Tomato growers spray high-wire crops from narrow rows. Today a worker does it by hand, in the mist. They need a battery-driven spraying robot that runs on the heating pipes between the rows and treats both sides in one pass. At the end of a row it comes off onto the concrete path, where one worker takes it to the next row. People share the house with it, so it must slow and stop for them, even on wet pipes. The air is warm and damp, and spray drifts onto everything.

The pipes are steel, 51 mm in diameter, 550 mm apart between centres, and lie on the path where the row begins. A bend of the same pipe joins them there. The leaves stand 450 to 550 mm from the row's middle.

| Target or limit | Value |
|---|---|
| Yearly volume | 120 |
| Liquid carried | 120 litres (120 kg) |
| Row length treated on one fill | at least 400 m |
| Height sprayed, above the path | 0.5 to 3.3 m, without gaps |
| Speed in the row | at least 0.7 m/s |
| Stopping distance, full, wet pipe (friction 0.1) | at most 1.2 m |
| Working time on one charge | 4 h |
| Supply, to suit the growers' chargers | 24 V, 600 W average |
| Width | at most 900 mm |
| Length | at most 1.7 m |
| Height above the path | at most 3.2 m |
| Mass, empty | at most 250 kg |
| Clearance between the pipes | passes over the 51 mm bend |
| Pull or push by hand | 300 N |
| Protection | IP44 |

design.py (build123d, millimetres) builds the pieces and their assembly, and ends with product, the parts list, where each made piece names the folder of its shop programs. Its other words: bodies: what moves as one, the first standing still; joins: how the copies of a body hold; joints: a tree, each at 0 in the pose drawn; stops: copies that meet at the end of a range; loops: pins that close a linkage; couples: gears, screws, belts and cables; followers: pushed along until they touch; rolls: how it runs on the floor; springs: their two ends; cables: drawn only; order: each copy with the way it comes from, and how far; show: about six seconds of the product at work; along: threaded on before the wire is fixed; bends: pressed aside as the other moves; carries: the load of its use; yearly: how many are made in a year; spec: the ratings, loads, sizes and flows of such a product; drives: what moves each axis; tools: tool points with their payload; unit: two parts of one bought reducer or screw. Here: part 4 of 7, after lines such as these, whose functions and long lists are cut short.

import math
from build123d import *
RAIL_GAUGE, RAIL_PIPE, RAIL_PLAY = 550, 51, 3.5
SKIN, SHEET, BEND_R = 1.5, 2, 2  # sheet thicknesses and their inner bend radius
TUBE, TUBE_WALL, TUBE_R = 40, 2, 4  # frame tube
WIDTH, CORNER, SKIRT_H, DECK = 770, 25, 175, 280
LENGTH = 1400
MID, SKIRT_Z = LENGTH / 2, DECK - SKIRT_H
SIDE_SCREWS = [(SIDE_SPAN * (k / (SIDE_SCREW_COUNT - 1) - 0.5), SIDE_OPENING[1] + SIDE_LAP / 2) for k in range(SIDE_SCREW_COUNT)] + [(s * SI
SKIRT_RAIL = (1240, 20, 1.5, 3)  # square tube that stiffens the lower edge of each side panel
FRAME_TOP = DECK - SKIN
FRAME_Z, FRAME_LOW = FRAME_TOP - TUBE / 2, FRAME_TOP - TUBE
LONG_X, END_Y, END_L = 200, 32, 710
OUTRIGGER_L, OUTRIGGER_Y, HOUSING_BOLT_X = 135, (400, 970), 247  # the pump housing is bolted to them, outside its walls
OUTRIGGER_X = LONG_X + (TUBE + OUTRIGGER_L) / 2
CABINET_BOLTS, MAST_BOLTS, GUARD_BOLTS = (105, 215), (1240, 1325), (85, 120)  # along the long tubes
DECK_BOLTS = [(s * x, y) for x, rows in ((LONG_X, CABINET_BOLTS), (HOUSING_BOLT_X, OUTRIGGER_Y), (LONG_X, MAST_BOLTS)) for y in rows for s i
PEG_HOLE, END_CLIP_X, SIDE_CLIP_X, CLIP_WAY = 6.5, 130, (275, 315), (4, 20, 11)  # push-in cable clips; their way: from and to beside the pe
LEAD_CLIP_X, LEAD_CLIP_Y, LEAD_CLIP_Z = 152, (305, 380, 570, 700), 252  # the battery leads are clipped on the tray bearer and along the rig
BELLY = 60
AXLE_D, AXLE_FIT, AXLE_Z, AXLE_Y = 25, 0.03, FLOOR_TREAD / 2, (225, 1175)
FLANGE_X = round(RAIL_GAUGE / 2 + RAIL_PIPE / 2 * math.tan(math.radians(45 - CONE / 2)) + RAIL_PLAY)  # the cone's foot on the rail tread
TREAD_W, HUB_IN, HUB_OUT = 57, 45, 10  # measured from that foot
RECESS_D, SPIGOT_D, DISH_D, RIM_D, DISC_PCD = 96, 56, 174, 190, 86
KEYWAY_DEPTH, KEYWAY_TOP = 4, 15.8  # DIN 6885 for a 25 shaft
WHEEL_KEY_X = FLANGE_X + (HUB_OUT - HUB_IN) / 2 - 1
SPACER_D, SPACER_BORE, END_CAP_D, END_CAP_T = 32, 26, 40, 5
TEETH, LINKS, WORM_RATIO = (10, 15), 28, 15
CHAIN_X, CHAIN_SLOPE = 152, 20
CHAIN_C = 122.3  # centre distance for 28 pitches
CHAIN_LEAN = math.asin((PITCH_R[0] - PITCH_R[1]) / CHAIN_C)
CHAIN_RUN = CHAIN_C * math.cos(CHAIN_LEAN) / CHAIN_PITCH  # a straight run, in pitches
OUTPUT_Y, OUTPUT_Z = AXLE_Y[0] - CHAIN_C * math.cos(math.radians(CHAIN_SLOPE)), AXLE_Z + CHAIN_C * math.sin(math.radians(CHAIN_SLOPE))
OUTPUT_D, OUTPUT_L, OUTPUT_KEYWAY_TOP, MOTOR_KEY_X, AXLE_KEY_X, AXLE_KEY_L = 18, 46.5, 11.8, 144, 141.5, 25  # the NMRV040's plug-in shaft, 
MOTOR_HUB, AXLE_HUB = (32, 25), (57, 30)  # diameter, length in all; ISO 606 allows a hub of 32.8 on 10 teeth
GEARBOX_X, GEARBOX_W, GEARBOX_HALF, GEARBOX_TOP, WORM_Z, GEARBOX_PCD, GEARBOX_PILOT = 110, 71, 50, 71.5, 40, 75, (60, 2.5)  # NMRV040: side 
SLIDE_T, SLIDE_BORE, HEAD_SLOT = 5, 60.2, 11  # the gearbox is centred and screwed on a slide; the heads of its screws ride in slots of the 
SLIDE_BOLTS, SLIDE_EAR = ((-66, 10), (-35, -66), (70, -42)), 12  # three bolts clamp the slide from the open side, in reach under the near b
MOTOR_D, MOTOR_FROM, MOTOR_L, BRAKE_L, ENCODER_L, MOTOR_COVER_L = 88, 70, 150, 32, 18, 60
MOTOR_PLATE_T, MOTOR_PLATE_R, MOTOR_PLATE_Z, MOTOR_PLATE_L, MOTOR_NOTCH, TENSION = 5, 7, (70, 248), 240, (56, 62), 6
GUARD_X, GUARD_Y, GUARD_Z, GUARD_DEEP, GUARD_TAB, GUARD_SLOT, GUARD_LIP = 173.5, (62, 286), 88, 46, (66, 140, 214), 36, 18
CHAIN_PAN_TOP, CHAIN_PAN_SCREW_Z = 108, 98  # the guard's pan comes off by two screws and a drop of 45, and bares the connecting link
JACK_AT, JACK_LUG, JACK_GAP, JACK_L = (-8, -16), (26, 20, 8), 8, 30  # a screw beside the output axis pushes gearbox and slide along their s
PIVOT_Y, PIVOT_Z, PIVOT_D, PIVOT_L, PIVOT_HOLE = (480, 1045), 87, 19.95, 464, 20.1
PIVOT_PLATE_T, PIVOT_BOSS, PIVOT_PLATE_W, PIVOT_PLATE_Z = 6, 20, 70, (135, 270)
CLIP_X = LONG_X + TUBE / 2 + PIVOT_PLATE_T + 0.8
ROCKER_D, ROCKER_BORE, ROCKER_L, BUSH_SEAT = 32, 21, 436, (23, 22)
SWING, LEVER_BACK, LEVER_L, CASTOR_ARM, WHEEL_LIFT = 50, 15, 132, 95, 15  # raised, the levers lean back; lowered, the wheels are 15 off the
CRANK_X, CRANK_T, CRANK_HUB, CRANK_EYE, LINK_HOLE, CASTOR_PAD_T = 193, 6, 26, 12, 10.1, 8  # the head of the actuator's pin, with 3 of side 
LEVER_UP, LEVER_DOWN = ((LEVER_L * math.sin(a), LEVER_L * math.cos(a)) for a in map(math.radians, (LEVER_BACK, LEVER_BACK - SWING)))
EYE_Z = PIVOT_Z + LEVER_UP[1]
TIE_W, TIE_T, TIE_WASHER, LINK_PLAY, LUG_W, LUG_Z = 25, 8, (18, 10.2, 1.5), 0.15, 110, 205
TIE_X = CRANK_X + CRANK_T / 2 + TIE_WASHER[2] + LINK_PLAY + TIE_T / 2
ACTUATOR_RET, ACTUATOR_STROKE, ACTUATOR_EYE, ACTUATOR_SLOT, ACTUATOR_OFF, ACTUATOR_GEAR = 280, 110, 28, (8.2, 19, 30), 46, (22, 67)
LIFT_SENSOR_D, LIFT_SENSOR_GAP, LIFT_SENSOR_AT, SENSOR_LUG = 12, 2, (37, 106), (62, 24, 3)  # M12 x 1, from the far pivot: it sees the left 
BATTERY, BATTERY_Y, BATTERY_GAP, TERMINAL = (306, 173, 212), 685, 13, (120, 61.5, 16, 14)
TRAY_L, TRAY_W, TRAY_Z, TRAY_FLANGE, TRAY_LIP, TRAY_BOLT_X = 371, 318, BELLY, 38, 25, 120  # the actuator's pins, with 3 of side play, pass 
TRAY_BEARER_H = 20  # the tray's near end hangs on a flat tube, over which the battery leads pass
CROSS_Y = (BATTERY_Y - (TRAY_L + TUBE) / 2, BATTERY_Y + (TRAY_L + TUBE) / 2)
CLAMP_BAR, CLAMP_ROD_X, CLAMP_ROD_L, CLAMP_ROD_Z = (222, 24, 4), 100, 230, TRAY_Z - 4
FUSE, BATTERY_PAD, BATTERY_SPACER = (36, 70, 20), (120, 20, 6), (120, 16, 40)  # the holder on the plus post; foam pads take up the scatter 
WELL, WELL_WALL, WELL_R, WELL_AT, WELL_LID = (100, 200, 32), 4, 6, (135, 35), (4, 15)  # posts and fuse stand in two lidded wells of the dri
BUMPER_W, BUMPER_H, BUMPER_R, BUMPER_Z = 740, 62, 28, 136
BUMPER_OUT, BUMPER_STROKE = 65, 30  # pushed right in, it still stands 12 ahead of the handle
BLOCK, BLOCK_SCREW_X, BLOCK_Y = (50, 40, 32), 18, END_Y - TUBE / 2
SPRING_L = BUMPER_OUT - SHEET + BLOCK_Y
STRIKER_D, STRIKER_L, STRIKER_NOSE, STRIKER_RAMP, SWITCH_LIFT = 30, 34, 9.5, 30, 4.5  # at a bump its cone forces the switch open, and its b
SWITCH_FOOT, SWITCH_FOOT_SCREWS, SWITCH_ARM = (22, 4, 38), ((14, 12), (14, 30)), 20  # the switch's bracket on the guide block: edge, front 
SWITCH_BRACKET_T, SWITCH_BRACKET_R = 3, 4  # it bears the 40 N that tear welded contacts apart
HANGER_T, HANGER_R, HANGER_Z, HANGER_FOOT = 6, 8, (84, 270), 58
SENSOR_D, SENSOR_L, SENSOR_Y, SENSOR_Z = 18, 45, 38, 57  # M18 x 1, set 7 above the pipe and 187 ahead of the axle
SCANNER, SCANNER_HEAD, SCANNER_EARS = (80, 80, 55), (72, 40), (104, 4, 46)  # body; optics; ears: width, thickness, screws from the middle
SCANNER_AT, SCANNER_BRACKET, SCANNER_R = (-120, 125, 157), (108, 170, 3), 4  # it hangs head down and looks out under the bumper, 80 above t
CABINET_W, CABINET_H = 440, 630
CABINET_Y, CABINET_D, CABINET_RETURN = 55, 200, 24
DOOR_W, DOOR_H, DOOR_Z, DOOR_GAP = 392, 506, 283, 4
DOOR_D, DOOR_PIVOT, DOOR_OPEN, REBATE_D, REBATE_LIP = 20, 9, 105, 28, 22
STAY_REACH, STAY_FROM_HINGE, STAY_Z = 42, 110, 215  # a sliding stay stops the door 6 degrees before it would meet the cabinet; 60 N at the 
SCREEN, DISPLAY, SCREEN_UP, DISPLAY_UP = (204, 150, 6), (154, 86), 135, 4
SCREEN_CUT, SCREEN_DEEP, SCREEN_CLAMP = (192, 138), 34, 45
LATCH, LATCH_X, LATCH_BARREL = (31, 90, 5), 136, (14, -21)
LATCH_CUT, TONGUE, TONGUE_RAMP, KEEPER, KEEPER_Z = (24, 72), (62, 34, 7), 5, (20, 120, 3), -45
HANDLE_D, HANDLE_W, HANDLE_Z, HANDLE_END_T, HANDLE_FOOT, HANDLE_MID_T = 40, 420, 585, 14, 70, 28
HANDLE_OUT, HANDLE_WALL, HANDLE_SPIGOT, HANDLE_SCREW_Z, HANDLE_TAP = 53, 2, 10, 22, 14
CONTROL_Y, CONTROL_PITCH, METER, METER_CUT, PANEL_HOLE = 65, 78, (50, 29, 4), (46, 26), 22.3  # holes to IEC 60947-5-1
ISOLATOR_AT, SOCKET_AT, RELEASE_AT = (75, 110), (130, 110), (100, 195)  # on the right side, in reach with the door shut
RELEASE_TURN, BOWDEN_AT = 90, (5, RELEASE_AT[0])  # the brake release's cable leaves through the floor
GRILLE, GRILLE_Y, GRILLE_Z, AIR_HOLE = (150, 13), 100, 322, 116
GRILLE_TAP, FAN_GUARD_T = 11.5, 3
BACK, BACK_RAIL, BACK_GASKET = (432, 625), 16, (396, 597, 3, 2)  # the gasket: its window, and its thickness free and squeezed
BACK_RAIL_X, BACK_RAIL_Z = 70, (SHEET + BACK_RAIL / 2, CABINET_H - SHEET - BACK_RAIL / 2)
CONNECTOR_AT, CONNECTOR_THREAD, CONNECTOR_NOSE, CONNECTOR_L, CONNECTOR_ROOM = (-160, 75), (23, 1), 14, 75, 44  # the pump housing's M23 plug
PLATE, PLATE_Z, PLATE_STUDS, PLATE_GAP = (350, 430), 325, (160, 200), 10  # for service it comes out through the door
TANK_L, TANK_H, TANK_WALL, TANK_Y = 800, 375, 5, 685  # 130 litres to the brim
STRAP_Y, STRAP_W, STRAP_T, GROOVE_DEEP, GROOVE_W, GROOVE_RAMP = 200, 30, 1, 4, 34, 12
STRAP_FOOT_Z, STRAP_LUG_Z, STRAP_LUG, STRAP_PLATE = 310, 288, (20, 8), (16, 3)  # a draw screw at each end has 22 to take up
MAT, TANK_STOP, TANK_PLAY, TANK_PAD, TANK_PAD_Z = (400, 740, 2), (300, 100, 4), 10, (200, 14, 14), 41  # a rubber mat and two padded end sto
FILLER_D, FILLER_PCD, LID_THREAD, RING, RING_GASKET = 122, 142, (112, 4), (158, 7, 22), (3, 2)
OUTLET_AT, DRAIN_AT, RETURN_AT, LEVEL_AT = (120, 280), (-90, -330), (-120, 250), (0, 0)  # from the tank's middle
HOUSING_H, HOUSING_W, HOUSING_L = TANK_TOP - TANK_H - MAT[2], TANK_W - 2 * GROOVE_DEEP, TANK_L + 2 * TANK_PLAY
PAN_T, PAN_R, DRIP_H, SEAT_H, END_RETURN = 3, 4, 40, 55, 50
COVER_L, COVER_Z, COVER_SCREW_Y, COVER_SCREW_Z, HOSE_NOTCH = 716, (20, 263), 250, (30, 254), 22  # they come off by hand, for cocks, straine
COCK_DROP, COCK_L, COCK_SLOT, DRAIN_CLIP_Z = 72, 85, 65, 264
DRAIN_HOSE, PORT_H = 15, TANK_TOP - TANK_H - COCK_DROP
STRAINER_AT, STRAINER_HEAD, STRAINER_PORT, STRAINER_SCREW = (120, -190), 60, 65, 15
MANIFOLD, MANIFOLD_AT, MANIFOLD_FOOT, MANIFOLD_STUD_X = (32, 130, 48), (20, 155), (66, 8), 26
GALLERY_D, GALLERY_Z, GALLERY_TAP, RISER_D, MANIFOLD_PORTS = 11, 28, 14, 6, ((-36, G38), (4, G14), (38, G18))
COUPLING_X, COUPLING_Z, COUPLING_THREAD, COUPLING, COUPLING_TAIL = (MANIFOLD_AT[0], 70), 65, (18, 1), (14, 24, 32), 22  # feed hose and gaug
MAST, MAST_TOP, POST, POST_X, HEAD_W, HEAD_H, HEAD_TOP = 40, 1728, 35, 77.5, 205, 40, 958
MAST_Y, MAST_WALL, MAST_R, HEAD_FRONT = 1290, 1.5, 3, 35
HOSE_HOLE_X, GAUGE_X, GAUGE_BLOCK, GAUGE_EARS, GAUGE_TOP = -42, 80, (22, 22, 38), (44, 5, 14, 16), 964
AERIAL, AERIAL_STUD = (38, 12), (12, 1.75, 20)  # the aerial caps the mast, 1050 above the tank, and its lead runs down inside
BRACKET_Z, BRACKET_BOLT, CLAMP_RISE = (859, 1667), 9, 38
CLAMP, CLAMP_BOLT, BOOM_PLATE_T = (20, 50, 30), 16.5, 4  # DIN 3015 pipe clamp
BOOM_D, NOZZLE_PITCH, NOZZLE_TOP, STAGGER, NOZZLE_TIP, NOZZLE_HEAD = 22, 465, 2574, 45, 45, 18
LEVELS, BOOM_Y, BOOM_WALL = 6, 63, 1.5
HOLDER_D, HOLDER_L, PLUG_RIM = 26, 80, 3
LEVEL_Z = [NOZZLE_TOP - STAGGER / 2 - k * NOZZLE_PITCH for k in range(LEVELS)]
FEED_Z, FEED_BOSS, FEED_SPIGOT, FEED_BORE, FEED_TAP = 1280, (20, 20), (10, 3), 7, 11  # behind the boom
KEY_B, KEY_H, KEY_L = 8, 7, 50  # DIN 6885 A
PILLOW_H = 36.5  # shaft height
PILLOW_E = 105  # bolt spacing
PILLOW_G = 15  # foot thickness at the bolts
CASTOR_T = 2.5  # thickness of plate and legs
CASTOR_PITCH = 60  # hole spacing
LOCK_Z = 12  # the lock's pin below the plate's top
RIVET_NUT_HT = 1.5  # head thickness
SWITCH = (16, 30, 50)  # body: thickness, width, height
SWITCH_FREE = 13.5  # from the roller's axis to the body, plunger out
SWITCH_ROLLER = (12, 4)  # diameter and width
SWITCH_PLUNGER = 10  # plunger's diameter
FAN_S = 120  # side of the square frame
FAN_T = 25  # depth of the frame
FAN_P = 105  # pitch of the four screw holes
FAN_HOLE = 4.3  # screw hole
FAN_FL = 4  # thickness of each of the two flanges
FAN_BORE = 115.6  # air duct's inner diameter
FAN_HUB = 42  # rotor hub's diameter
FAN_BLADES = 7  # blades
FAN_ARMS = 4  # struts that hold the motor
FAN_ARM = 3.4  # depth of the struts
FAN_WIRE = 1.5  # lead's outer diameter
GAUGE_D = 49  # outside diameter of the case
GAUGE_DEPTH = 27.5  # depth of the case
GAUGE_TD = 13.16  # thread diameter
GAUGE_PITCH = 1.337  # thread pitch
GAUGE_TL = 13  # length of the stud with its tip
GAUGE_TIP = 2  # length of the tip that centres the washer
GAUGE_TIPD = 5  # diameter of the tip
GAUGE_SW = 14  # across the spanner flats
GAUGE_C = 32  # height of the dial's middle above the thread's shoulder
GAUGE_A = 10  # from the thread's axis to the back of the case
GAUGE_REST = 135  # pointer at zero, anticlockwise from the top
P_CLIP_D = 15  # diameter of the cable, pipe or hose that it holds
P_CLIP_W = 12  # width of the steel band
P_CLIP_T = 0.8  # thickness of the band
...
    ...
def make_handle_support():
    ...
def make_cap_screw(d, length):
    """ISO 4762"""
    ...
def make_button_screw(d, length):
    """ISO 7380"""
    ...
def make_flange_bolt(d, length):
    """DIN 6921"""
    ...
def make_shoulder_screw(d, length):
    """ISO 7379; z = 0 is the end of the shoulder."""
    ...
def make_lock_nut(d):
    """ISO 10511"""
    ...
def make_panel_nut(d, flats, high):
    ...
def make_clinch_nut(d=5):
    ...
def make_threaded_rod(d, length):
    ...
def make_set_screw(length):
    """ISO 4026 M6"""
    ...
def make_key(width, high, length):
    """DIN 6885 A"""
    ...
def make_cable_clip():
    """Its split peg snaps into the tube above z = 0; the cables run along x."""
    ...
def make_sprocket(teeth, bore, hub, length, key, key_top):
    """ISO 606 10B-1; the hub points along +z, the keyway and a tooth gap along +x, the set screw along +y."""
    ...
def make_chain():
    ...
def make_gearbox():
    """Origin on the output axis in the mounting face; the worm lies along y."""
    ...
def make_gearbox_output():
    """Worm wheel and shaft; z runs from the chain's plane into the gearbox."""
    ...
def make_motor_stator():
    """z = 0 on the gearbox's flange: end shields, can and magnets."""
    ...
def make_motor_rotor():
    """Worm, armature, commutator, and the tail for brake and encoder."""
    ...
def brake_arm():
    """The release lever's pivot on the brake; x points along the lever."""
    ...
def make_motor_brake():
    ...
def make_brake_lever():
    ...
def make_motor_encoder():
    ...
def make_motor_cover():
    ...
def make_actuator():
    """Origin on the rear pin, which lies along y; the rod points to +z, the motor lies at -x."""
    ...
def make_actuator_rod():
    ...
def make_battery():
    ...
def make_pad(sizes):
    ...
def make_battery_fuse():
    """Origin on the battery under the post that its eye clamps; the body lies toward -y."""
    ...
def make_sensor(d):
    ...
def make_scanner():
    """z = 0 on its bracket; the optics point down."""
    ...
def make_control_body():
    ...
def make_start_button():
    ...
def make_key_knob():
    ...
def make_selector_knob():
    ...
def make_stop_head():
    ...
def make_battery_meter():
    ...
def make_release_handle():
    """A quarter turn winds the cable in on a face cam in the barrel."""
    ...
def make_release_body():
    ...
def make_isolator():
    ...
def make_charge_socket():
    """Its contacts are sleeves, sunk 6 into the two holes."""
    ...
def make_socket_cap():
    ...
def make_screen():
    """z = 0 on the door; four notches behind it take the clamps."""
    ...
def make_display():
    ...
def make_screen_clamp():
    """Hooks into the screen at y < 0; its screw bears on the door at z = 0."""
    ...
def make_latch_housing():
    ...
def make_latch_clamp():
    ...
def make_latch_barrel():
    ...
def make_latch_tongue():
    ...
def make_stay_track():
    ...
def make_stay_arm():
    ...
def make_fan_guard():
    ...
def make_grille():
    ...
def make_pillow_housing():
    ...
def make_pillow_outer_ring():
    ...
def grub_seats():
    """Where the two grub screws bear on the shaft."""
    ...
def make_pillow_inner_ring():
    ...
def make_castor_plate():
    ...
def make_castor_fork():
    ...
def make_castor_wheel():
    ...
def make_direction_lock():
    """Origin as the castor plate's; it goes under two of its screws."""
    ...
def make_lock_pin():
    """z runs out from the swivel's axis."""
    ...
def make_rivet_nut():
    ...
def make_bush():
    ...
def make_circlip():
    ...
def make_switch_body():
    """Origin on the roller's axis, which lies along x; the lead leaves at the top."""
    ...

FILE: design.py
def make_switch_plunger():
    with BuildPart() as plunger:
        with Locations((0, 0, 2 * SWITCH_FREE)):
            Cylinder(SWITCH_PLUNGER / 2, 2 * SWITCH_FREE + 2.5, align=HIGH)
        Cylinder(SWITCH_ROLLER[0] / 2, SWITCH_ROLLER[1], rotation=(0, 90, 0))
    return plunger.part

def make_fan_frame():
    with BuildPart() as frame:
        with BuildSketch(Plane.XY, Plane.XY.offset(FAN_T - FAN_FL)):
            RectangleRounded(FAN_S, FAN_S, (FAN_S - FAN_P) * 0.42)
        extrude(amount=FAN_FL)
        with Locations((0, 0, FAN_T / 2)):
            Cylinder(FAN_S / 2 - 0.2, FAN_T)
            Cylinder(FAN_BORE / 2, FAN_T, mode=Mode.SUBTRACT)
        with Locations((0, 0, FAN_ARM / 2)):
            Cylinder(FAN_HUB / 2, FAN_ARM)  # motor's base, with the circuit board inside
        reach = (FAN_BORE + 1 - FAN_HUB) / 2 + 1
        for k in range(FAN_ARMS):
            with Locations(Location((0, 0, 0), (0, 0, 360 / FAN_ARMS * k - 90)) * Location((FAN_HUB / 2 - 1 + reach / 2, 0, FAN_ARM / 2))):
                Box(reach, 2 * FAN_WIRE + 1.4, FAN_ARM)
        with Locations(*[(x, y, FAN_T / 2) for x in (-FAN_P / 2, FAN_P / 2) for y in (-FAN_P / 2, FAN_P / 2)]):
            Cylinder(FAN_HOLE / 2, FAN_T, mode=Mode.SUBTRACT)
        with Locations((0, -FAN_HUB / 2 + 1 - FAN_S / 2, FAN_WIRE / 2)):
            Box(2 * FAN_WIRE + 0.1, FAN_S, FAN_WIRE + 0.1, mode=Mode.SUBTRACT)  # the leads' channel, out through the flange
    return frame.part


def make_fan_rotor():
    low, high = FAN_ARM + 0.4, FAN_T - 0.5
    tall, tip = high - low - 0.8, FAN_BORE / 2 - 0.012 * FAN_S - 0.1
    with BuildPart() as blade:
        for r, lean in ((FAN_HUB / 2 - 0.6, 48), (tip + 2, 28)):
            c, s = math.cos(math.radians(lean)), math.sin(math.radians(lean))
            half = tall / s / 2 * 0.94
            with BuildSketch(Plane((r, 0, (low + high) / 2), (0, c, s), (1, 0, 0))):
                with BuildLine():
                    ThreePointArc((-half, 0), (0, half * 0.14 + 0.5 + FAN_S / 150), (half, 0))
                    ThreePointArc((half, 0), (0, half * 0.14), (-half, 0))
                make_face()
        loft()
        with Locations((0, 0, (low + high) / 2)):
            Cylinder(tip, high - low, mode=Mode.INTERSECT)
    with BuildPart() as rotor:
        with Locations((0, 0, (low + high) / 2)):
            Cylinder(FAN_HUB / 2, high - low)
        fillet(rotor.edges().group_by(Axis.Z)[-1], FAN_HUB * 0.04)
        for k in range(FAN_BLADES):
            add(blade.part.rotate(Axis.Z, 360 / FAN_BLADES * k))
    return rotor.part


def make_gauge_stem():
    down, up = (Align.CENTER, Align.CENTER, Align.MAX), (Align.CENTER, Align.CENTER, Align.MIN)
    with BuildPart() as stem:
        Box(GAUGE_SW, GAUGE_SW, GAUGE_C, align=up)  # the spanner flats
        with Locations(Location((0, 0, GAUGE_C), (90, 0, 0))):
            Cylinder(GAUGE_D / 2 - 1, 3 * GAUGE_SW, mode=Mode.SUBTRACT)  # the case sits on it
        Cylinder(GAUGE_TD / 2, GAUGE_TL - GAUGE_TIP, align=down)
        chamfer(stem.edges().group_by(Axis.Z)[0], GAUGE_PITCH / 2)
        Cylinder(GAUGE_TIPD / 2, GAUGE_TL, align=down)
        Cylinder(GAUGE_TIPD / 4, GAUGE_TL + 2, align=down, mode=Mode.SUBTRACT)
    return stem.part


def make_gauge_case():
    up = (Align.CENTER, Align.CENTER, Align.MIN)
    front = GAUGE_DEPTH - GAUGE_A
    with BuildPart(Plane((0, 0, GAUGE_C), (1, 0, 0), (0, -1, 0))) as case:
        with Locations((0, 0, -GAUGE_A)):
            Cylinder(GAUGE_D / 2 - 1, GAUGE_DEPTH, align=up)
        fillet(case.edges().group_by(Axis.Y)[-1], 2)
        with Locations((0, 0, front - 6)):
            Cylinder(GAUGE_D / 2, 6, align=up)  # the ring that holds the window
        fillet(case.edges().group_by(Axis.Y)[0], 0.9)
        with Locations((0, 0, front - 5)):
            Cylinder(GAUGE_D / 2 - 2.5, 5, align=up, mode=Mode.SUBTRACT)
    return case.part


def make_gauge_dial():
    with BuildPart() as dial:
        with BuildSketch(Plane((0, GAUGE_A - GAUGE_DEPTH + 5, GAUGE_C), (1, 0, 0), (0, -1, 0))):
            Circle(GAUGE_D / 2 - 2.6)
            with PolarLocations(GAUGE_D * 0.385, 51, -45, 270, endpoint=True):
                Rectangle(GAUGE_D * 0.03, GAUGE_D * 0.005, mode=Mode.SUBTRACT)
            with PolarLocations(GAUGE_D * 0.37, 11, -45, 270, endpoint=True):
                Rectangle(GAUGE_D * 0.06, GAUGE_D * 0.012, mode=Mode.SUBTRACT)
        extrude(amount=0.5)
    return dial.part


def make_gauge_pointer():
    with BuildPart() as pointer:
        with BuildSketch(Plane((0, GAUGE_A - GAUGE_DEPTH + 4.3, GAUGE_C), (1, 0, 0), (0, -1, 0))):
            Circle(GAUGE_D * 0.05)
            with Locations(Location((0, 0, 0), (0, 0, GAUGE_REST))):
                Polygon((-GAUGE_D * 0.025, -GAUGE_D * 0.13), (GAUGE_D * 0.025, -GAUGE_D * 0.13), (GAUGE_D * 0.004, GAUGE_D * 0.36), (-GAUGE_D * 0.004, GAUGE_D * 0.36), align=None)
        extrude(amount=0.5)
    return pointer.part


def make_p_clip_band():
    r, b = P_CLIP_D / 2 + P_CLIP_LINER + P_CLIP_T / 2, P_CLIP_BEND + P_CLIP_T / 2  # to the middle of the band: the loop, the upper leg's bend
    zl, zu = r + P_CLIP_T / 2, 1.5 * P_CLIP_T + 0.2
    fall = math.asin((zl - zu - b) / (r + b))
    xb = (r + b) * math.cos(fall)
    deg = math.degrees(fall)
    with BuildPart() as band:
        with BuildLine(Plane.XZ) as path:
            Line((P_CLIP_END, P_CLIP_T / 2), (0, P_CLIP_T / 2))
            CenterArc((0, zl), r, -90, -270 - deg)
            CenterArc((xb, zu + b), b, 180 - deg, 90 + deg)
            Line((xb, zu), (P_CLIP_END, zu))
        with BuildSketch(Plane(origin=(P_CLIP_END, 0, P_CLIP_T / 2), x_dir=(0, 1, 0), z_dir=(-1, 0, 0))):
            Rectangle(P_CLIP_W, P_CLIP_T)
        sweep(path=path.line)
        with Locations((P_CLIP_HX, 0)):
            Cylinder(P_CLIP_HOLE / 2, 10, mode=Mode.SUBTRACT)
        fillet(band.edges().filter_by(Axis.Z).group_by(Axis.X)[-1], 0.4 * P_CLIP_W)  # the legs' rounded ends
    return band.part


def make_p_clip_liner():
    r = P_CLIP_D / 2 + P_CLIP_LINER  # the band's inside
    zl = r + P_CLIP_T
    with BuildPart() as liner:
        with BuildSketch(Plane.YZ) as channel:  # a channel that grips the band's edges
            with Locations((0, (P_CLIP_T + P_CLIP_LINER - 0.8) / 2)):
                Rectangle(P_CLIP_WIDE, P_CLIP_T + P_CLIP_LINER + 0.8)
            with Locations((0, P_CLIP_T / 2)):
                Rectangle(P_CLIP_W + 0.1, P_CLIP_T + 0.1, mode=Mode.SUBTRACT)
            with Locations((0, -0.5)):
                Rectangle(P_CLIP_W - 4, 1.2, mode=Mode.SUBTRACT)
        extrude(amount=P_CLIP_RUN)
        revolve(channel.sketch, axis=Axis((0, 0, zl), (0, 1, 0)), revolution_arc=P_CLIP_ARC)
        split(bisect_by=Plane.XY)  # the screw presses the lips flat on the face below
    return liner.part


def make_plug(wall, corner, sizes=BIG_PLUG):
    """A ribbed end plug for a square tube; z = 0 on the tube's end."""
    (side, head, deep, skin), sleeve = sizes, wall + 1.2
    with BuildPart() as plug:
        with BuildSketch():
            RectangleRounded(side, side, corner)
        extrude(amount=head)
        fillet(plug.edges().group_by(Axis.Z)[-1], 0.4 * head)
        with BuildSketch(*[Plane.XY.offset(-deep * k / 4.6) for k in range(1, 5)]):
            RectangleRounded(side - 2 * (wall - PLUG_GRIP), side - 2 * (wall - PLUG_GRIP), corner - wall + PLUG_GRIP)
        extrude(amount=0.9)
        with BuildSketch():
            RectangleRounded(side - 2 * sleeve, side - 2 * sleeve, 0.5)
        extrude(amount=-deep)
        with BuildSketch():
            RectangleRounded(side - 2 * (sleeve + skin), side - 2 * (sleeve + skin), 0.5)
        extrude(amount=-deep, mode=Mode.SUBTRACT)
    return plug.part


def make_mast_plug():
    with BuildPart() as plug:
        add(make_plug(MAST_WALL, MAST_R))
        Cylinder(AERIAL_STUD[0], BIG_PLUG[2], align=HIGH)
        drill(AERIAL_STUD[0], BIG_PLUG[1] + BIG_PLUG[2], (0, 0, BIG_PLUG[1]))
    return plug.part


def make_elbow():
    with BuildPart() as fitting:
        Box(ELBOW_BODY, ELBOW_BODY, 1.1 * ELBOW_BODY, align=(Align.CENTER, Align.CENTER, Align.MIN))
        fillet(fitting.faces().sort_by(Axis.X)[0].edges().sort_by(Axis.Z)[-1], 0.45 * ELBOW_BODY)  # the bend's back
        chamfer(fitting.edges().filter_by(Axis.Z), 0.1 * ELBOW_BODY)
        with Locations((0, 0, -ELBOW_L / 2)):  # the thread tapers 1:16
            Cone(ELBOW_D / 2 - ELBOW_L / 64, ELBOW_D / 2 + ELBOW_L / 64, ELBOW_L)
        chamfer(fitting.edges().group_by(Axis.Z)[0], 0.6 * ELBOW_PITCH)
        neck = 0.2 * ELBOW_BARB_L  # a plain neck, then the barbs
        pitch = (ELBOW_BARB_L - neck) / ELBOW_N
        with Locations(Location((ELBOW_BODY / 2, 0, ELBOW_K), (0, 90, 0))):
            Cylinder(ELBOW_HOSE / 2, neck, align=(Align.CENTER, Align.CENTER, Align.MIN))
        with Locations(*[Location((ELBOW_BODY / 2 + neck + k * pitch, 0, ELBOW_K), (0, 90, 0)) for k in range(ELBOW_N)]):
            Cone(ELBOW_BARB / 2, ELBOW_HOSE / 2 - 0.1, pitch, align=(Align.CENTER, Align.CENTER, Align.MIN))
        with Locations((0, 0, ELBOW_K)):  # the waterway
            Cylinder(ELBOW_BORE / 2, ELBOW_K + ELBOW_L, align=(Align.CENTER, Align.CENTER, Align.MAX), mode=Mode.SUBTRACT)
            Sphere(ELBOW_BORE / 2, mode=Mode.SUBTRACT)
        with Locations(Location((0, 0, ELBOW_K), (0, 90, 0))):
            Cylinder(ELBOW_BORE / 2, ELBOW_BODY + ELBOW_BARB_L, align=(Align.CENTER, Align.CENTER, Align.MIN), mode=Mode.SUBTRACT)
    return fitting.part


# ---- Places

UP, DOWN = Z, -Z
ENDS = [Location(), Pos(0, LENGTH, 0) * Rot(0, 0, 180)]  # the near end, and the far end turned about
TUBE_ENDS = [(END_L / 2, y) for y in (END_Y, LENGTH - END_Y)] + [(LONG_X + TUBE / 2 + OUTRIGGER_L, y) for y in OUTRIGGER_Y]
CABLE_CLIPS = [*[end * Pos(s * END_CLIP_X, END_Y, FRAME_LOW) for end in ENDS for s in SIDES], *[Pos(-x, y, FRAME_LOW) * Rot(0, 0, 90) for y in OUTRIGGER_Y for x in SIDE_CLIP_X], Pos(-LONG_X, MAST_Y, FRAME_LOW),
               *[at((LONG_X - TUBE / 2, y, LEAD_CLIP_Z), X, -Y) for y in LEAD_CLIP_Y], at((LEAD_CLIP_X, CROSS_Y[0], FRAME_LOW + TRAY_BEARER_H), DOWN, -Y)]
BEARINGS = [at((s * LONG_X, y, PAD_Z), DOWN, Y * s) for y in AXLE_Y for s in SIDES]
INSERTS = [place * at((0, 0, PILLOW_H), -Y) for place in BEARINGS]
GRUBS = [insert * seat * Pos(0, 0, 6) for insert in INSERTS for seat in grub_seats()]
CHAIN = at((CHAIN_X, OUTPUT_Y, OUTPUT_Z), -X, Y.rotate(Axis.X, -CHAIN_SLOPE))
OUTPUT = CHAIN * Rot(0, 0, 90 - math.degrees(CHAIN_LEAN))
SPROCKET = CHAIN * Pos(CHAIN_C, 0, 0) * Rot(0, 0, 90 - math.degrees(CHAIN_LEAN) + CHAIN_RUN % 1 * 360 / TEETH[1])
AXLES = [SPROCKET * Pos(0, 0, CHAIN_X), at((0, AXLE_Y[1], AXLE_Z), -X, UP)]
HUBS = [axis * Rot(turn, 0, 0) for axis in AXLES for turn in (0, 180)]  # z points outward: left, right
WHEELS = [hub * Pos(0, 0, FLANGE_X) for hub in HUBS]
KEYSEAT = at((0, 0, 0), X, Z)
GEARBOX = Pos(GEARBOX_X, OUTPUT_Y, OUTPUT_Z)
MOTOR = GEARBOX * at((-GEARBOX_W / 2, MOTOR_FROM, WORM_Z), Y)
BRAKE_LEVER = MOTOR * Pos(0, 0, MOTOR_L) * brake_arm()
JACK = GEARBOX * at((JACK_AT[0], GEARBOX_HALF + JACK_GAP, JACK_AT[1]), Y)
SLIDE_CLAMPS = [GEARBOX * at((0, y, z), -X) for y, z in SLIDE_BOLTS]
PAN_SCREWS = [at((GUARD_X - GUARD_DEEP / 2, y + s * SKIN, CHAIN_PAN_SCREW_Z), Y * s) for y, s in zip(GUARD_Y, SIDES)]
SIDE_VIEW = at((0, 0, 0), X, Y)  # for plates that stand along the robot
ROCKERS = [Pos(0, y, PIVOT_Z) * Rot(-SWING, 0, 0) for y in PIVOT_Y]
CASTORS = [rocker * Pos(s * CRANK_X, -CASTOR_ARM, -CASTOR_DROP) for rocker in ROCKERS for s in SIDES]
LOCKS = [castor * Rot(0, 0, turn) for castor, turn in zip(CASTORS[2:], (180, 0))]  # x points outward
LOCK_PINS = [lock * at((0, 0, -LOCK_Z), X) for lock in LOCKS]
FORKS = CASTORS[:2] + [lock * Rot(0, 0, -90) for lock in LOCKS]  # raised, the free wheels hang toward their pivot
CASTOR_SCREWS = [plate * at((x, y, -CASTOR_T * (2 if k > 1 and x > 0 else 1)), DOWN) for k, plate in enumerate(CASTORS[:2] + LOCKS) for x, y in corners(CASTOR_PITCH / 2, CASTOR_PITCH / 2)]
LIFT_SENSOR, SENSOR_LUG_AT = (at((-x, PIVOT_Y[1] + LIFT_SENSOR_AT[0], PIVOT_Z + LIFT_SENSOR_AT[1]), -X) for x in (CRANK_X + CRANK_T / 2 + LIFT_SENSOR_GAP, LONG_X + TUBE / 2))
EYES = [y + LEVER_UP[0] for y in PIVOT_Y]
ROD_EYE = Vector(-CRANK_X, EYES[0], EYE_Z)
LUG_EYE = Vector(-CRANK_X, EYES[0] + math.sqrt(ACTUATOR_RET**2 - (EYE_Z - LUG_Z) ** 2), LUG_Z)
ACTUATOR_WAY = (ROD_EYE - LUG_EYE).normalized()
ACTUATOR = at(LUG_EYE, ACTUATOR_WAY, ACTUATOR_WAY.cross(X))
TIE_PINS = [at((CRANK_X - CRANK_T / 2 - LINK_PLAY, y, EYE_Z), X) for y in EYES]
ACTUATOR_PINS = [at(eye + X * (ACTUATOR_EYE / 2 + 1), -X) for eye in (ROD_EYE, LUG_EYE)]
BATTERY_BOX = Pos(0, BATTERY_Y, TRAY_Z)
BATTERY_TOP, POST_Y = TRAY_Z + SHEET + BATTERY[2], (BATTERY[1] + BATTERY_GAP) / 2 - TERMINAL[1]
PADS = [BATTERY_BOX * at((s * (TRAY_W / 2 - SHEET), t * (BATTERY[1] + BATTERY_GAP) / 2, 15), X * -s) for s, t in corners(1, 1)] + [BATTERY_BOX * at((0, t * (TRAY_L / 2 - SHEET), 15), Y * -t) for t in SIDES]
FUSE_AT = Pos(TERMINAL[0], BATTERY_Y + POST_Y, BATTERY_TOP) * Rot(0, 0, 180)
SCANNERS = [end * Pos(*SCANNER_AT) for end in ENDS]
SCANNER_SCREWS = [scanner * Pos(s * SCANNER_EARS[2], 0) for scanner in SCANNERS for s in SIDES]
GUIDES = [end * Pos(s * RAIL_GAUGE / 2, BLOCK_Y, BUMPER_Z) for end in ENDS for s in SIDES]
SWITCHES = [guide * Pos(0, ROLLER_Y, ROLLER_Z) for guide in GUIDES]
SWITCH_BOLTS = [guide * at((SWITCH[0] / 2, y, z), X) for guide in GUIDES for y, z in SWITCH_SCREWS]
FACES = [end * Pos(0, -BUMPER_OUT, BUMPER_Z) for end in ENDS]
CABINET = Pos(0, CABINET_Y, DECK)
DOOR = CABINET * at((0, 0, DOOR_Z), -Y)
REBATE = DOOR * Pos(0, 0, -REBATE_D - SKIN)
HINGES = [DOOR * at((HINGE_X, s * (DOOR_H / 2 + DOOR_GAP), -DOOR_PIVOT), Y * -s) for s in SIDES]  # z points into the door
STAY_WAY = (STAY_SHUT - STAY_FIXED).normalized()
STAY_PINS = [CABINET * Pos(HINGE_X + pin.X, DOOR_PIVOT + pin.Y, DOOR_Z + STAY_Z) for pin in (STAY_FIXED, STAY_SHUT)]
LATCH_AT = DOOR * Pos(LATCH_X, 0, 0)
BARREL = LATCH_AT * Pos(0, LATCH_BARREL[1], 0)
HANDLE = CABINET * Pos(0, -HANDLE_OUT, HANDLE_Z)
CONTROLS = [CABINET * Pos(k * CONTROL_PITCH, CONTROL_Y, CABINET_H) for k in (-2, -1, 1, 2)]
GRILLES = [CABINET * at((s * CABINET_W / 2, GRILLE_Y, GRILLE_Z), X * s, Y * s) for s in SIDES]
FAN = GRILLES[0] * Pos(0, 0, -SKIN - FAN_T)
BACK_AT = CABINET * at((0, CABINET_D + BACK_GASKET[3] + SHEET, 0), -Y)
CONNECTOR = BACK_AT * at((*CONNECTOR_AT, 0), DOWN)
PLATE_AT = BACK_AT * Pos(0, PLATE_Z, 2 * SHEET + PLATE_GAP)
ISOLATOR, CHARGER, RELEASE = (CABINET * at((CABINET_W / 2, y, z), X) for y, z in (ISOLATOR_AT, SOCKET_AT, RELEASE_AT))
BOWDEN = CABINET * Pos(*BOWDEN_AT, SHEET)
HOUSING = Pos(0, TANK_Y, DECK)
TRAY = HOUSING * Pos(0, 0, PAN_T)
SEAT = HOUSING * Pos(0, 0, HOUSING_H)
TANK = SEAT * Pos(0, 0, MAT[2])
PORTS = [TANK * at((*port, 0), DOWN, tail) for port, tail in zip(TANK_PORTS, (-Y, -X, X, X))]
COUPLINGS = [HOUSING * at((x, HOUSING_L / 2, COUPLING_Z), Y) for x in COUPLING_X]
FILLER = TANK * Pos(0, 0, TANK_H + RING_GASKET[1])
RING_SCREWS = [FILLER * Pos(x, y) for x, y in circle_of(FILLER_PCD, 6, 0)]
COVERS = [HOUSING * at((s * HOUSING_W / 2, 0, 0), X * s, Y * s) for s in SIDES]
COVER_SCREWS = [cover * Pos(s * COVER_SCREW_Y, z) for cover in COVERS for z in COVER_SCREW_Z for s in SIDES]
FLANKS = [at((s * WIDTH / 2, MID, 0), X * s, Y * s) for s in SIDES]
FLANK_SCREWS = [at((s * WIDTH / 2, MID + y, z), X * s) for s in SIDES for y, z in sorted(SIDE_SCREWS)]
SKIRT_RAILS = [Pos(s * (WIDTH - SKIRT_RAIL[1]) / 2, MID, SKIRT_Z + SKIRT_RAIL[1] / 2) for s in SIDES]
STRAP_SCREWS = [HOUSING * Pos(s * (HOUSING_W + STRAP_LUG[0]) / 2, t * STRAP_Y) for s, t in corners(1, 1)]
WELLS = [TRAY * Pos(s * WELL_AT[0], WELL_AT[1]) for s in SIDES]
PORT_Z = DECK + PORT_H
STRAINER = HOUSING * Pos(*STRAINER_AT, PORT_H)
MANIFOLD_ON = TRAY * Pos(*MANIFOLD_AT)
TAPS = [MANIFOLD_ON * Pos(0, y, MANIFOLD[2]) for y, _ in MANIFOLD_PORTS]
GALLERY = [MANIFOLD_ON * at((0, s * MANIFOLD[1] / 2, GALLERY_Z), Y * s, -X) for s in SIDES]
DRAIN_Y = TANK_Y + DRAIN_AT[1]
DRAIN_CLIP = at((-WIDTH / 2, DRAIN_Y, DRAIN_CLIP_Z), -X, Y)
MAST_AT = Pos(0, MAST_Y, DECK)
HEAD = MAST_AT * Pos(0, 0, HEAD_TOP)
AERIAL_AT = MAST_AT * Pos(0, 0, MAST_TOP + BIG_PLUG[1])
GAUGE_AT = MAST_AT * Pos(GAUGE_X, -HEAD_FRONT - GAUGE_BLOCK[1] / 2, GAUGE_TOP)
GAUGE_SCREWS = [GAUGE_AT * at((s * GAUGE_EARS[3], GAUGE_BLOCK[1] / 2 - GAUGE_EARS[1], -GAUGE_BLOCK[2] / 2 - 4), -Y) for s in SIDES]
BOOM = MAST_AT * Pos(0, BOOM_Y, 0)
CLAMP_Z = [z + s * CLAMP_RISE for z, s in zip(BRACKET_Z, SIDES)]
BRACKET_BOLTS = [MAST_AT * at((0, 0, z + s * BRACKET_BOLT), X) for z in BRACKET_Z for s in SIDES] + [BOOM * at((0, s * CLAMP_BOLT, z), X) for z in CLAMP_Z for s in SIDES]
FEED = BOOM * at((0, BOOM_D / 2, FEED_Z), Y, DOWN.rotate(Axis.Y, 20))
FEED_ELBOW = FEED * Pos(0, 0, FEED_BOSS[1] + 3)
NOZZLES = [BOOM * at((s * HOLDER_D / 2, 0, z - s * STAGGER / 2), X * s, UP) for z in LEVEL_Z for s in SIDES]
RIVET_NUTS = [Pos(x, y, FRAME_TOP) for x, y in DECK_BOLTS] + [at((x, y, FRAME_LOW), DOWN) for x, y in [(s * TRAY_BOLT_X, y) for y in CROSS_Y for s in SIDES] + [(LONG_X, y) for y in GUARD_BOLTS]]


def back(place, distance):
    """The place turned over, a distance below it: where a nut goes."""
    return place * at((0, 0, -distance), DOWN)


def spread(part, places):
    return [place * part for place in places]


if __name__ == "__main__":
    bolt_8, bolt_10, nut_5, nut_6, nut_8 = make_flange_bolt(8, 20), make_flange_bolt(10, 25), make_lock_nut(5), make_lock_nut(6), make_lock_nut(8)
    key_seat = AXLE_D / 2 - KEYWAY_DEPTH
    assembly = Compound(children=[
        # Frame and body
        *spread(make_long_tube(), [Pos(s * LONG_X, MID, FRAME_Z) for s in SIDES]),  # Long tube
        *spread(make_end_tube(), [end * Pos(0, END_Y, FRAME_Z) for end in ENDS]),  # End tube
        *spread(make_cross_tube(), [Pos(0, y, FRAME_Z) for y in (CROSS_Y[1], MAST_BOLTS[0])]),  # Cross tube
        Pos(0, CROSS_Y[0], FRAME_LOW + TRAY_BEARER_H / 2) * make_tray_bearer(),  # Tray bearer-1
        *spread(make_outrigger(), [at((s * OUTRIGGER_X, y, FRAME_Z), UP, X * s) for y in OUTRIGGER_Y for s in SIDES]),  # Outrigger
        *spread(make_plug(TUBE_WALL, TUBE_R), [at((s * x, y, FRAME_Z), X * s) for x, y in TUBE_ENDS for s in SIDES]),  # Frame plug
        *spread(make_bearing_post(), [Pos(s * LONG_X, y + t * PILLOW_E / 2, FRAME_LOW - BEARING_POST_L / 2) for y in AXLE_Y for s in SIDES for t in SIDES]),  # Bearing post
        *spread(make_bearing_pad(), [Pos(s * LONG_X, y, PAD_Z) for y in AXLE_Y for s in SIDES]),  # Bearing pad
        *spread(make_pivot_plate(), [Pos(s * (LONG_X + (TUBE + PIVOT_PLATE_T) / 2) - PIVOT_PLATE_T / 2, y, PIVOT_Z) * SIDE_VIEW for y in PIVOT_Y for s in SIDES]),  # Pivot plate
        Pos(LUG_EYE) * SIDE_VIEW * make_actuator_lug(),  # Actuator lug-1
        GEARBOX * Pos(SLIDE_T, 0, 0) * make_motor_plate(),  # Motor plate-1
        *spread(make_clinch_nut(6), [back(place, SLIDE_T + MOTOR_PLATE_T) for place in SLIDE_CLAMPS]),  # Slide clinch nut
        JACK * make_jack_lug(),  # Jack lug-1
        SENSOR_LUG_AT * make_sensor_lug(),  # Sensor lug-1
        *spread(make_hanger(), GUIDES),  # Hanger
        *spread(make_scanner_bracket(), SCANNERS),  # Scanner bracket
        *spread(make_cable_clip(), CABLE_CLIPS),  # Cable clip
        *spread(make_rivet_nut(), RIVET_NUTS),  # Rivet nut
        Pos(0, MID, FRAME_TOP) * make_deck(),  # Deck-1
        ENDS[0] * Pos(0, 0, SKIRT_Z) * make_near_skirt(),  # Near skirt-1
        ENDS[1] * Pos(0, 0, SKIRT_Z) * make_far_skirt(),  # Far skirt-1
        *spread(make_clinch_nut(), [back(place, SKIN) for place in FLANK_SCREWS]),  # Skirt clinch nut
        *spread(make_side_panel(), FLANKS),  # Side panel
        *spread(make_button_screw(5, 10), [place * Pos(0, 0, SKIN) for place in FLANK_SCREWS]),  # Side screw
        *spread(make_skirt_rail(), SKIRT_RAILS),  # Skirt rail
        *spread(make_plug(SKIRT_RAIL[2], SKIRT_RAIL[3], SMALL_PLUG), [rail * at((0, s * SKIRT_RAIL[0] / 2, 0), Y * s) for s in SIDES for rail in SKIRT_RAILS]),  # Rail plug
        # Axles
        *spread(make_pillow_housing(), BEARINGS),  # Pillow block
        *spread(make_pillow_outer_ring(), INSERTS),  # Bearing outer ring
        *spread(make_pillow_inner_ring(), INSERTS),  # Bearing inner ring
        *spread(make_set_screw(6), GRUBS),  # Grub screw
        *spread(bolt_10, [place * Pos(s * PILLOW_E / 2, 0, PILLOW_G) for place in BEARINGS for s in SIDES]),  # Bearing bolt
        AXLES[0] * make_drive_axle(),  # Drive axle-1
        AXLES[1] * make_idler_axle(),  # Idler axle-1
        *spread(make_key(KEY_B, KEY_H, KEY_L), [hub * Pos(key_seat, 0, WHEEL_KEY_X) * KEYSEAT for hub in HUBS]),  # Wheel key
        *spread(make_wheel_spacer(), [hub * Pos(0, 0, SPACER_X) for hub in HUBS]),  # Wheel spacer

        HUBS[0] * Pos(0, 0, RING_X - DRIVE_SLEEVE_L) * make_drive_sleeve(),  # Drive sleeve-1
        HUBS[1] * Pos(0, 0, RING_X - SPROCKET_SPACER_L) * make_sprocket_spacer(),  # Sprocket spacer-1
        AXLES[1] * Pos(0, 0, -RING_X) * make_idler_sleeve(),  # Idler sleeve-1
        *spread(make_drive_roller(), WHEELS[:2]),  # Drive roller
        *spread(make_floor_disc(), WHEELS[:2]),  # Floor disc
        *spread(make_tyre(), WHEELS[:2]),  # Tyre
        *spread(make_cap_screw(8, 20), [wheel * Pos(x, y, HUB_OUT) for wheel in WHEELS[:2] for x, y in circle_of(DISC_PCD, 4)]),  # Disc screw
        *spread(make_idler_wheel(), WHEELS[2:]),  # Idler wheel
        *spread(make_axle_cap(), [wheel * Pos(0, 0, HUB_OUT) for wheel in WHEELS]),  # Axle cap
        *spread(bolt_10, [wheel * Pos(0, 0, HUB_OUT + END_CAP_T) for wheel in WHEELS]),  # Axle bolt
        # Travel drive
        GEARBOX * make_gearbox(),  # Worm gearbox-1
        OUTPUT * make_gearbox_output(),  # Worm wheel-1
        MOTOR * make_motor_stator(),  # Motor stator-1
        MOTOR * make_motor_rotor(),  # Motor rotor-1
        MOTOR * Pos(0, 0, MOTOR_L) * make_motor_brake(),  # Motor brake-1
        BRAKE_LEVER * make_brake_lever(),  # Brake lever-1
        MOTOR * Pos(0, 0, MOTOR_L + BRAKE_L) * make_motor_encoder(),  # Motor encoder-1
        MOTOR * Pos(0, 0, MOTOR_L) * make_motor_cover(),  # Motor cover-1
        GEARBOX * SIDE_VIEW * make_motor_slide(),  # Motor slide-1
        *spread(make_cap_screw(6, 16), [GEARBOX * at((SLIDE_T, y, z), X) for y, z in circle_of(GEARBOX_PCD, 4)]),  # Gearbox screw
        *spread(make_flange_bolt(6, 16), SLIDE_CLAMPS),  # Slide bolt
        JACK * Pos(0, 0, JACK_L - JACK_GAP) * make_cap_screw(8, JACK_L),  # Jack screw-1
        OUTPUT * Pos(OUTPUT_D / 2 - 3.5, 0, CHAIN_X - MOTOR_KEY_X) * KEYSEAT * make_key(6, 6, 20),  # Motor key-1
        OUTPUT * make_sprocket(TEETH[0], OUTPUT_D, *MOTOR_HUB, 6, OUTPUT_KEYWAY_TOP),  # Motor sprocket-1
        OUTPUT * at((0, OUTPUT_D / 2 + 6, MOTOR_HUB[1] / 2), Y) * make_set_screw(6),  # Motor sprocket screw-1
        SPROCKET * Pos(key_seat, 0, CHAIN_X - AXLE_KEY_X) * KEYSEAT * make_key(KEY_B, KEY_H, AXLE_KEY_L),  # Sprocket key-1
        SPROCKET * make_sprocket(TEETH[1], AXLE_D, *AXLE_HUB, KEY_B, KEYWAY_TOP),  # Axle sprocket-1
        SPROCKET * at((0, AXLE_HUB[0] / 2, AXLE_HUB[1] / 2), Y) * make_set_screw(16),  # Axle sprocket screw-1
        CHAIN * make_chain(),  # Chain-1
        Pos(GUARD_X, AXLE_Y[0], AXLE_Z) * make_chain_guard(),  # Chain guard-1
        *spread(bolt_8, [place * Pos(0, 0, RIVET_NUT_HT + SKIN) for place in RIVET_NUTS[16:]]),  # Guard bolt
        *spread(make_clinch_nut(), [back(place, 2 * SKIN) for place in PAN_SCREWS]),  # Guard clinch nut
        Pos(GUARD_X - GUARD_DEEP / 2, sum(GUARD_Y) / 2, BELLY) * make_chain_pan(),  # Chain pan-1
        *spread(make_button_screw(5, 10), PAN_SCREWS),  # Pan screw
        # Transfer gear
        *spread(make_rocker_tube(), [rocker * SIDE_VIEW for rocker in ROCKERS]),  # Rocker tube
        *spread(make_crank(), [rocker * Pos(s * CRANK_X, 0, 0) * SIDE_VIEW for rocker in ROCKERS for s in SIDES]),  # Crank
        *spread(make_castor_pad(), CASTORS),  # Castor pad
        *spread(make_bush(), [rocker * at((s * ROCKER_L / 2, 0, 0), X * s) for rocker in ROCKERS for s in SIDES]),  # Rocker bush
        *spread(make_castor_plate(), CASTORS),  # Castor plate
        *spread(make_castor_fork(), FORKS),  # Castor fork
        *spread(make_castor_wheel(), FORKS),  # Castor wheel
        *spread(make_direction_lock(), LOCKS),  # Direction lock
        *spread(make_lock_pin(), LOCK_PINS),  # Lock pin
        *spread(make_cap_screw(8, 12), CASTOR_SCREWS),  # Castor screw
        *spread(make_pivot_pin(), [Pos(0, y, PIVOT_Z) * SIDE_VIEW for y in PIVOT_Y]),  # Pivot pin
        *spread(make_circlip(), [at((s * (CLIP_X + 0.05), y, PIVOT_Z), X * s) for y in PIVOT_Y for s in SIDES]),  # Circlip
        Pos(TIE_X, sum(EYES) / 2, EYE_Z) * SIDE_VIEW * make_tie_bar(),  # Tie bar-1
        *spread(ring(*TIE_WASHER), [at((TIE_X - (TIE_T + LINK_PLAY) / 2, y, EYE_Z), -X) for y in EYES]),  # Tie washer
        *spread(make_shoulder_screw(10, 16), TIE_PINS),  # Tie pin
        ACTUATOR * make_actuator(),  # Lift actuator-1
        ACTUATOR * make_actuator_rod(),  # Actuator rod-1
        *spread(make_shoulder_screw(10, 30), ACTUATOR_PINS),  # Actuator pin
        *spread(nut_8, [back(pin, 0) for pin in TIE_PINS + ACTUATOR_PINS]),  # Pin nut
        LIFT_SENSOR * make_sensor(LIFT_SENSOR_D),  # Lift sensor-1
        *spread(make_panel_nut(LIFT_SENSOR_D, 17, 4), [SENSOR_LUG_AT * Pos(0, 0, SENSOR_LUG[2]), back(SENSOR_LUG_AT, 0)]),  # Lift sensor nut
        # Batteries
        BATTERY_BOX * make_battery_tray(),  # Battery tray-1
        *spread(make_clinch_nut(6), [back(BATTERY_BOX * Pos(s * CLAMP_ROD_X, 0), 0) for s in SIDES]),  # Tray clinch nut
        *spread(bolt_8, [place * Pos(0, 0, RIVET_NUT_HT + SHEET) for place in RIVET_NUTS[12:16]]),  # Tray bolt
        *spread(make_battery(), [BATTERY_BOX * Rot(0, 0, turn) * Pos(0, -(BATTERY[1] + BATTERY_GAP) / 2, SHEET) for turn in (0, 180)]),  # Battery
        *spread(make_pad(BATTERY_PAD), PADS),  # Battery pad
        BATTERY_BOX * Pos(0, 0, SHEET) * make_pad(BATTERY_SPACER),  # Battery spacer-1
        FUSE_AT * make_battery_fuse(),  # Battery fuse-1
        Pos(0, BATTERY_Y, BATTERY_TOP) * make_battery_clamp(),  # Battery clamp-1
        *spread(make_threaded_rod(6, CLAMP_ROD_L), [Pos(s * CLAMP_ROD_X, BATTERY_Y, CLAMP_ROD_Z + CLAMP_ROD_L) for s in SIDES]),  # Clamp rod
        *spread(nut_6, [Pos(s * CLAMP_ROD_X, BATTERY_Y, BATTERY_TOP + CLAMP_BAR[2]) for s in SIDES]),  # Clamp nut
        # Bumpers, rail sensors and scanners
        *spread(make_guide_block(), GUIDES),  # Guide block
        *spread(make_button_screw(5, 16), [guide * at((s * BLOCK_SCREW_X, -HANGER_T, 0), -Y) for guide in GUIDES for s in SIDES]),  # Block screw
        *spread(make_switch_bracket(), GUIDES),  # Switch bracket
        *spread(make_cap_screw(4, 12), [guide * Pos(x, y, BLOCK[2] / 2 + SWITCH_BRACKET_T) for guide in GUIDES for x, y in SWITCH_FOOT_SCREWS]),  # Switch bracket screw
        *spread(make_clinch_nut(4), [back(place, SWITCH[0] + SWITCH_BRACKET_T) for place in SWITCH_BOLTS]),  # Switch clinch nut
        *spread(make_switch_body(), SWITCHES),  # Bumper switch
        *spread(make_switch_plunger(), SWITCHES),  # Switch plunger
        *spread(make_cap_screw(4, 25), SWITCH_BOLTS),  # Switch screw
        *spread(make_bumper_face(), FACES),  # Bumper face
        *spread(make_bumper_rib(), [face * Pos(0, SHEET, s * (BUMPER_H - SHEET) / 2) for face in FACES for s in SIDES]),  # Bumper rib
        *spread(make_bumper_patch(), [face * at((s * RAIL_GAUGE / 2, 0, 0), -Y) for face in FACES for s in SIDES]),  # Bumper patch
        *spread(make_guide_pin(), [guide * at((0, -SPRING_L - SHEET, 0), Y) for guide in GUIDES]),  # Guide pin
        *spread(make_bumper_spring(), [guide * at((0, -SPRING_L, 0), Y) for guide in GUIDES]),  # Bumper spring
        *spread(make_striker(), [guide * at((0, BLOCK[1], 0), Y) for guide in GUIDES]),  # Striker
        *spread(make_cap_screw(6, 45), [guide * at((0, BLOCK[1] + STRIKER_L, 0), Y) for guide in GUIDES]),  # Striker screw
        *spread(make_sensor(SENSOR_D), [guide * Pos(0, SENSOR_Y - BLOCK_Y, SENSOR_Z - BUMPER_Z) for guide in GUIDES]),  # Rail sensor
        *spread(make_panel_nut(SENSOR_D, 24, 4), [guide * Pos(0, SENSOR_Y - BLOCK_Y, HANGER_Z[0] + z - BUMPER_Z) for z in (HANGER_T, -4) for guide in GUIDES]),  # Sensor nut
        *spread(make_scanner(), SCANNERS),  # Scanner
        *spread(make_clinch_nut(4), [place * Pos(0, 0, SCANNER_BRACKET[2]) for place in SCANNER_SCREWS]),  # Scanner clinch nut
        *spread(make_cap_screw(4, 10), [back(place, SCANNER_EARS[1]) for place in SCANNER_SCREWS]),  # Scanner screw
        # Cabinet
        CABINET * make_cabinet_shell(),  # Cabinet shell-1
        CABINET * Pos(0, 0, CABINET_H - SHEET) * make_cabinet_roof(),  # Cabinet roof-1
        CABINET * make_cabinet_floor(),  # Cabinet floor-1
        *spread(make_back_rail(), [CABINET * at((0, CABINET_D, z), -Y) for z in BACK_RAIL_Z]),  # Back rail
        REBATE * make_door_rebate(),  # Door rebate-1
        REBATE * Pos(DOOR_W / 2 + DOOR_GAP - REBATE_LIP + KEEPER[0] / 2, KEEPER_Z) * make_latch_keeper(),  # Latch keeper-1
        REBATE * Pos(0, 0, SKIN) * make_door_gasket(),  # Door gasket-1
        DOOR * make_door(),  # Door-1
        *spread(make_hinge_spacer(), HINGES),  # Hinge spacer
        *spread(make_shoulder_screw(5, 8), [hinge * Pos(0, 0, -SKIN) for hinge in HINGES]),  # Hinge screw
        *spread(make_hinge_plate(), [hinge * Pos(0, 0, -SKIN) for hinge in HINGES]),  # Hinge plate
        STAY_PINS[0] * make_stay_bracket(),  # Stay bracket-1
        STAY_PINS[1] * make_stay_lug(),  # Stay lug-1
        at(STAY_PINS[0].position, UP, STAY_WAY) * make_stay_track(),  # Stay track-1
        at(STAY_PINS[1].position, UP, -STAY_WAY) * make_stay_arm(),  # Stay arm-1
        *spread(make_shoulder_screw(5, 8), STAY_PINS),  # Stay screw
        DOOR * Pos(0, SCREEN_UP) * make_screen(),  # Touchscreen-1
        DOOR * Pos(0, SCREEN_UP + DISPLAY_UP, SCREEN[2] - 3) * make_display(),  # Display-1
        *spread(make_screen_clamp(), [DOOR * Pos(0, SCREEN_UP, -SKIN) * Rot(0, 0, turn) * Pos(s * SCREEN_CLAMP, SCREEN_CUT[0] / 2 - 0.3) for turn in (90, 270) for s in SIDES]),  # Screen clamp
        LATCH_AT * make_latch_housing(),  # Latch housing-1
        LATCH_AT * Pos(0, 0, -SKIN) * make_latch_clamp(),  # Latch clamp-1
        BARREL * make_latch_barrel(),  # Latch barrel-1
        BARREL * Pos(0, 0, -LATCH_DEEP) * make_latch_tongue(),  # Latch tongue-1
        back(BARREL, LATCH_DEEP + TONGUE[2] + 1.2) * make_button_screw(5, 12),  # Latch screw-1
        back(BARREL, LATCH_DEEP + TONGUE[2]) * ring(15, 5.3, 1.2),  # Latch washer-1
        HANDLE * at((HANDLE_END_T - HANDLE_W / 2, 0, 0), X) * make_handle_tube(),  # Handle tube-1
        *spread(make_handle_end(), [HANDLE * at((s * (HANDLE_W / 2 - HANDLE_END_T), 0, 0), X * -s) for s in SIDES]),  # Handle end
        HANDLE * SIDE_VIEW * make_handle_support(),  # Handle support-1
        *spread(make_cap_screw(6, 12), [CABINET * at((x, SKIN, z), Y) for x, z in HANDLE_SCREWS]),  # Handle screw
        CONTROLS[0] * make_control_body(),  # Start switch-1
        CONTROLS[0] * make_start_button(),  # Start button-1
        CONTROLS[1] * make_control_body(),  # Key switch-1
        CONTROLS[1] * make_key_knob(),  # Key-1
        CONTROLS[2] * make_control_body(),  # Mode switch-1
        CONTROLS[2] * make_selector_knob(),  # Mode knob-1
        CONTROLS[3] * make_control_body(),  # Emergency stop-1
        CONTROLS[3] * make_stop_head(),  # Emergency stop head-1
        ISOLATOR * make_isolator(),  # Battery isolator-1
        CHARGER * make_charge_socket(),  # Charging socket-1
        CHARGER * make_socket_cap(),  # Socket cap-1
        RELEASE * make_release_body(),  # Brake release-1
        RELEASE * make_release_handle(),  # Release handle-1
        *spread(make_panel_nut(22, 26, 4), [back(place, SHEET) for place in CONTROLS] + [back(place, SKIN) for place in (ISOLATOR, CHARGER, RELEASE)] + [back(CONNECTOR, SHEET)]),  # Panel nut
        CABINET * Pos(0, CONTROL_Y, CABINET_H) * make_battery_meter(),  # Battery meter-1
        *spread(make_grille(), GRILLES),  # Filter grille
        FAN * make_fan_frame(),  # Fan frame-1
        FAN * make_fan_rotor(),  # Fan rotor-1
        back(FAN, 0) * make_fan_guard(),  # Fan guard-1
        *spread(make_button_screw(4, 40), [back(FAN * Pos(x, y), FAN_GUARD_T) for x, y in corners(FAN_P / 2, FAN_P / 2)]),  # Fan screw
        *spread(make_button_screw(4, 10), [back(GRILLES[1] * Pos(x, y), SKIN) for x, y in corners(FAN_P / 2, FAN_P / 2)]),  # Grille screw
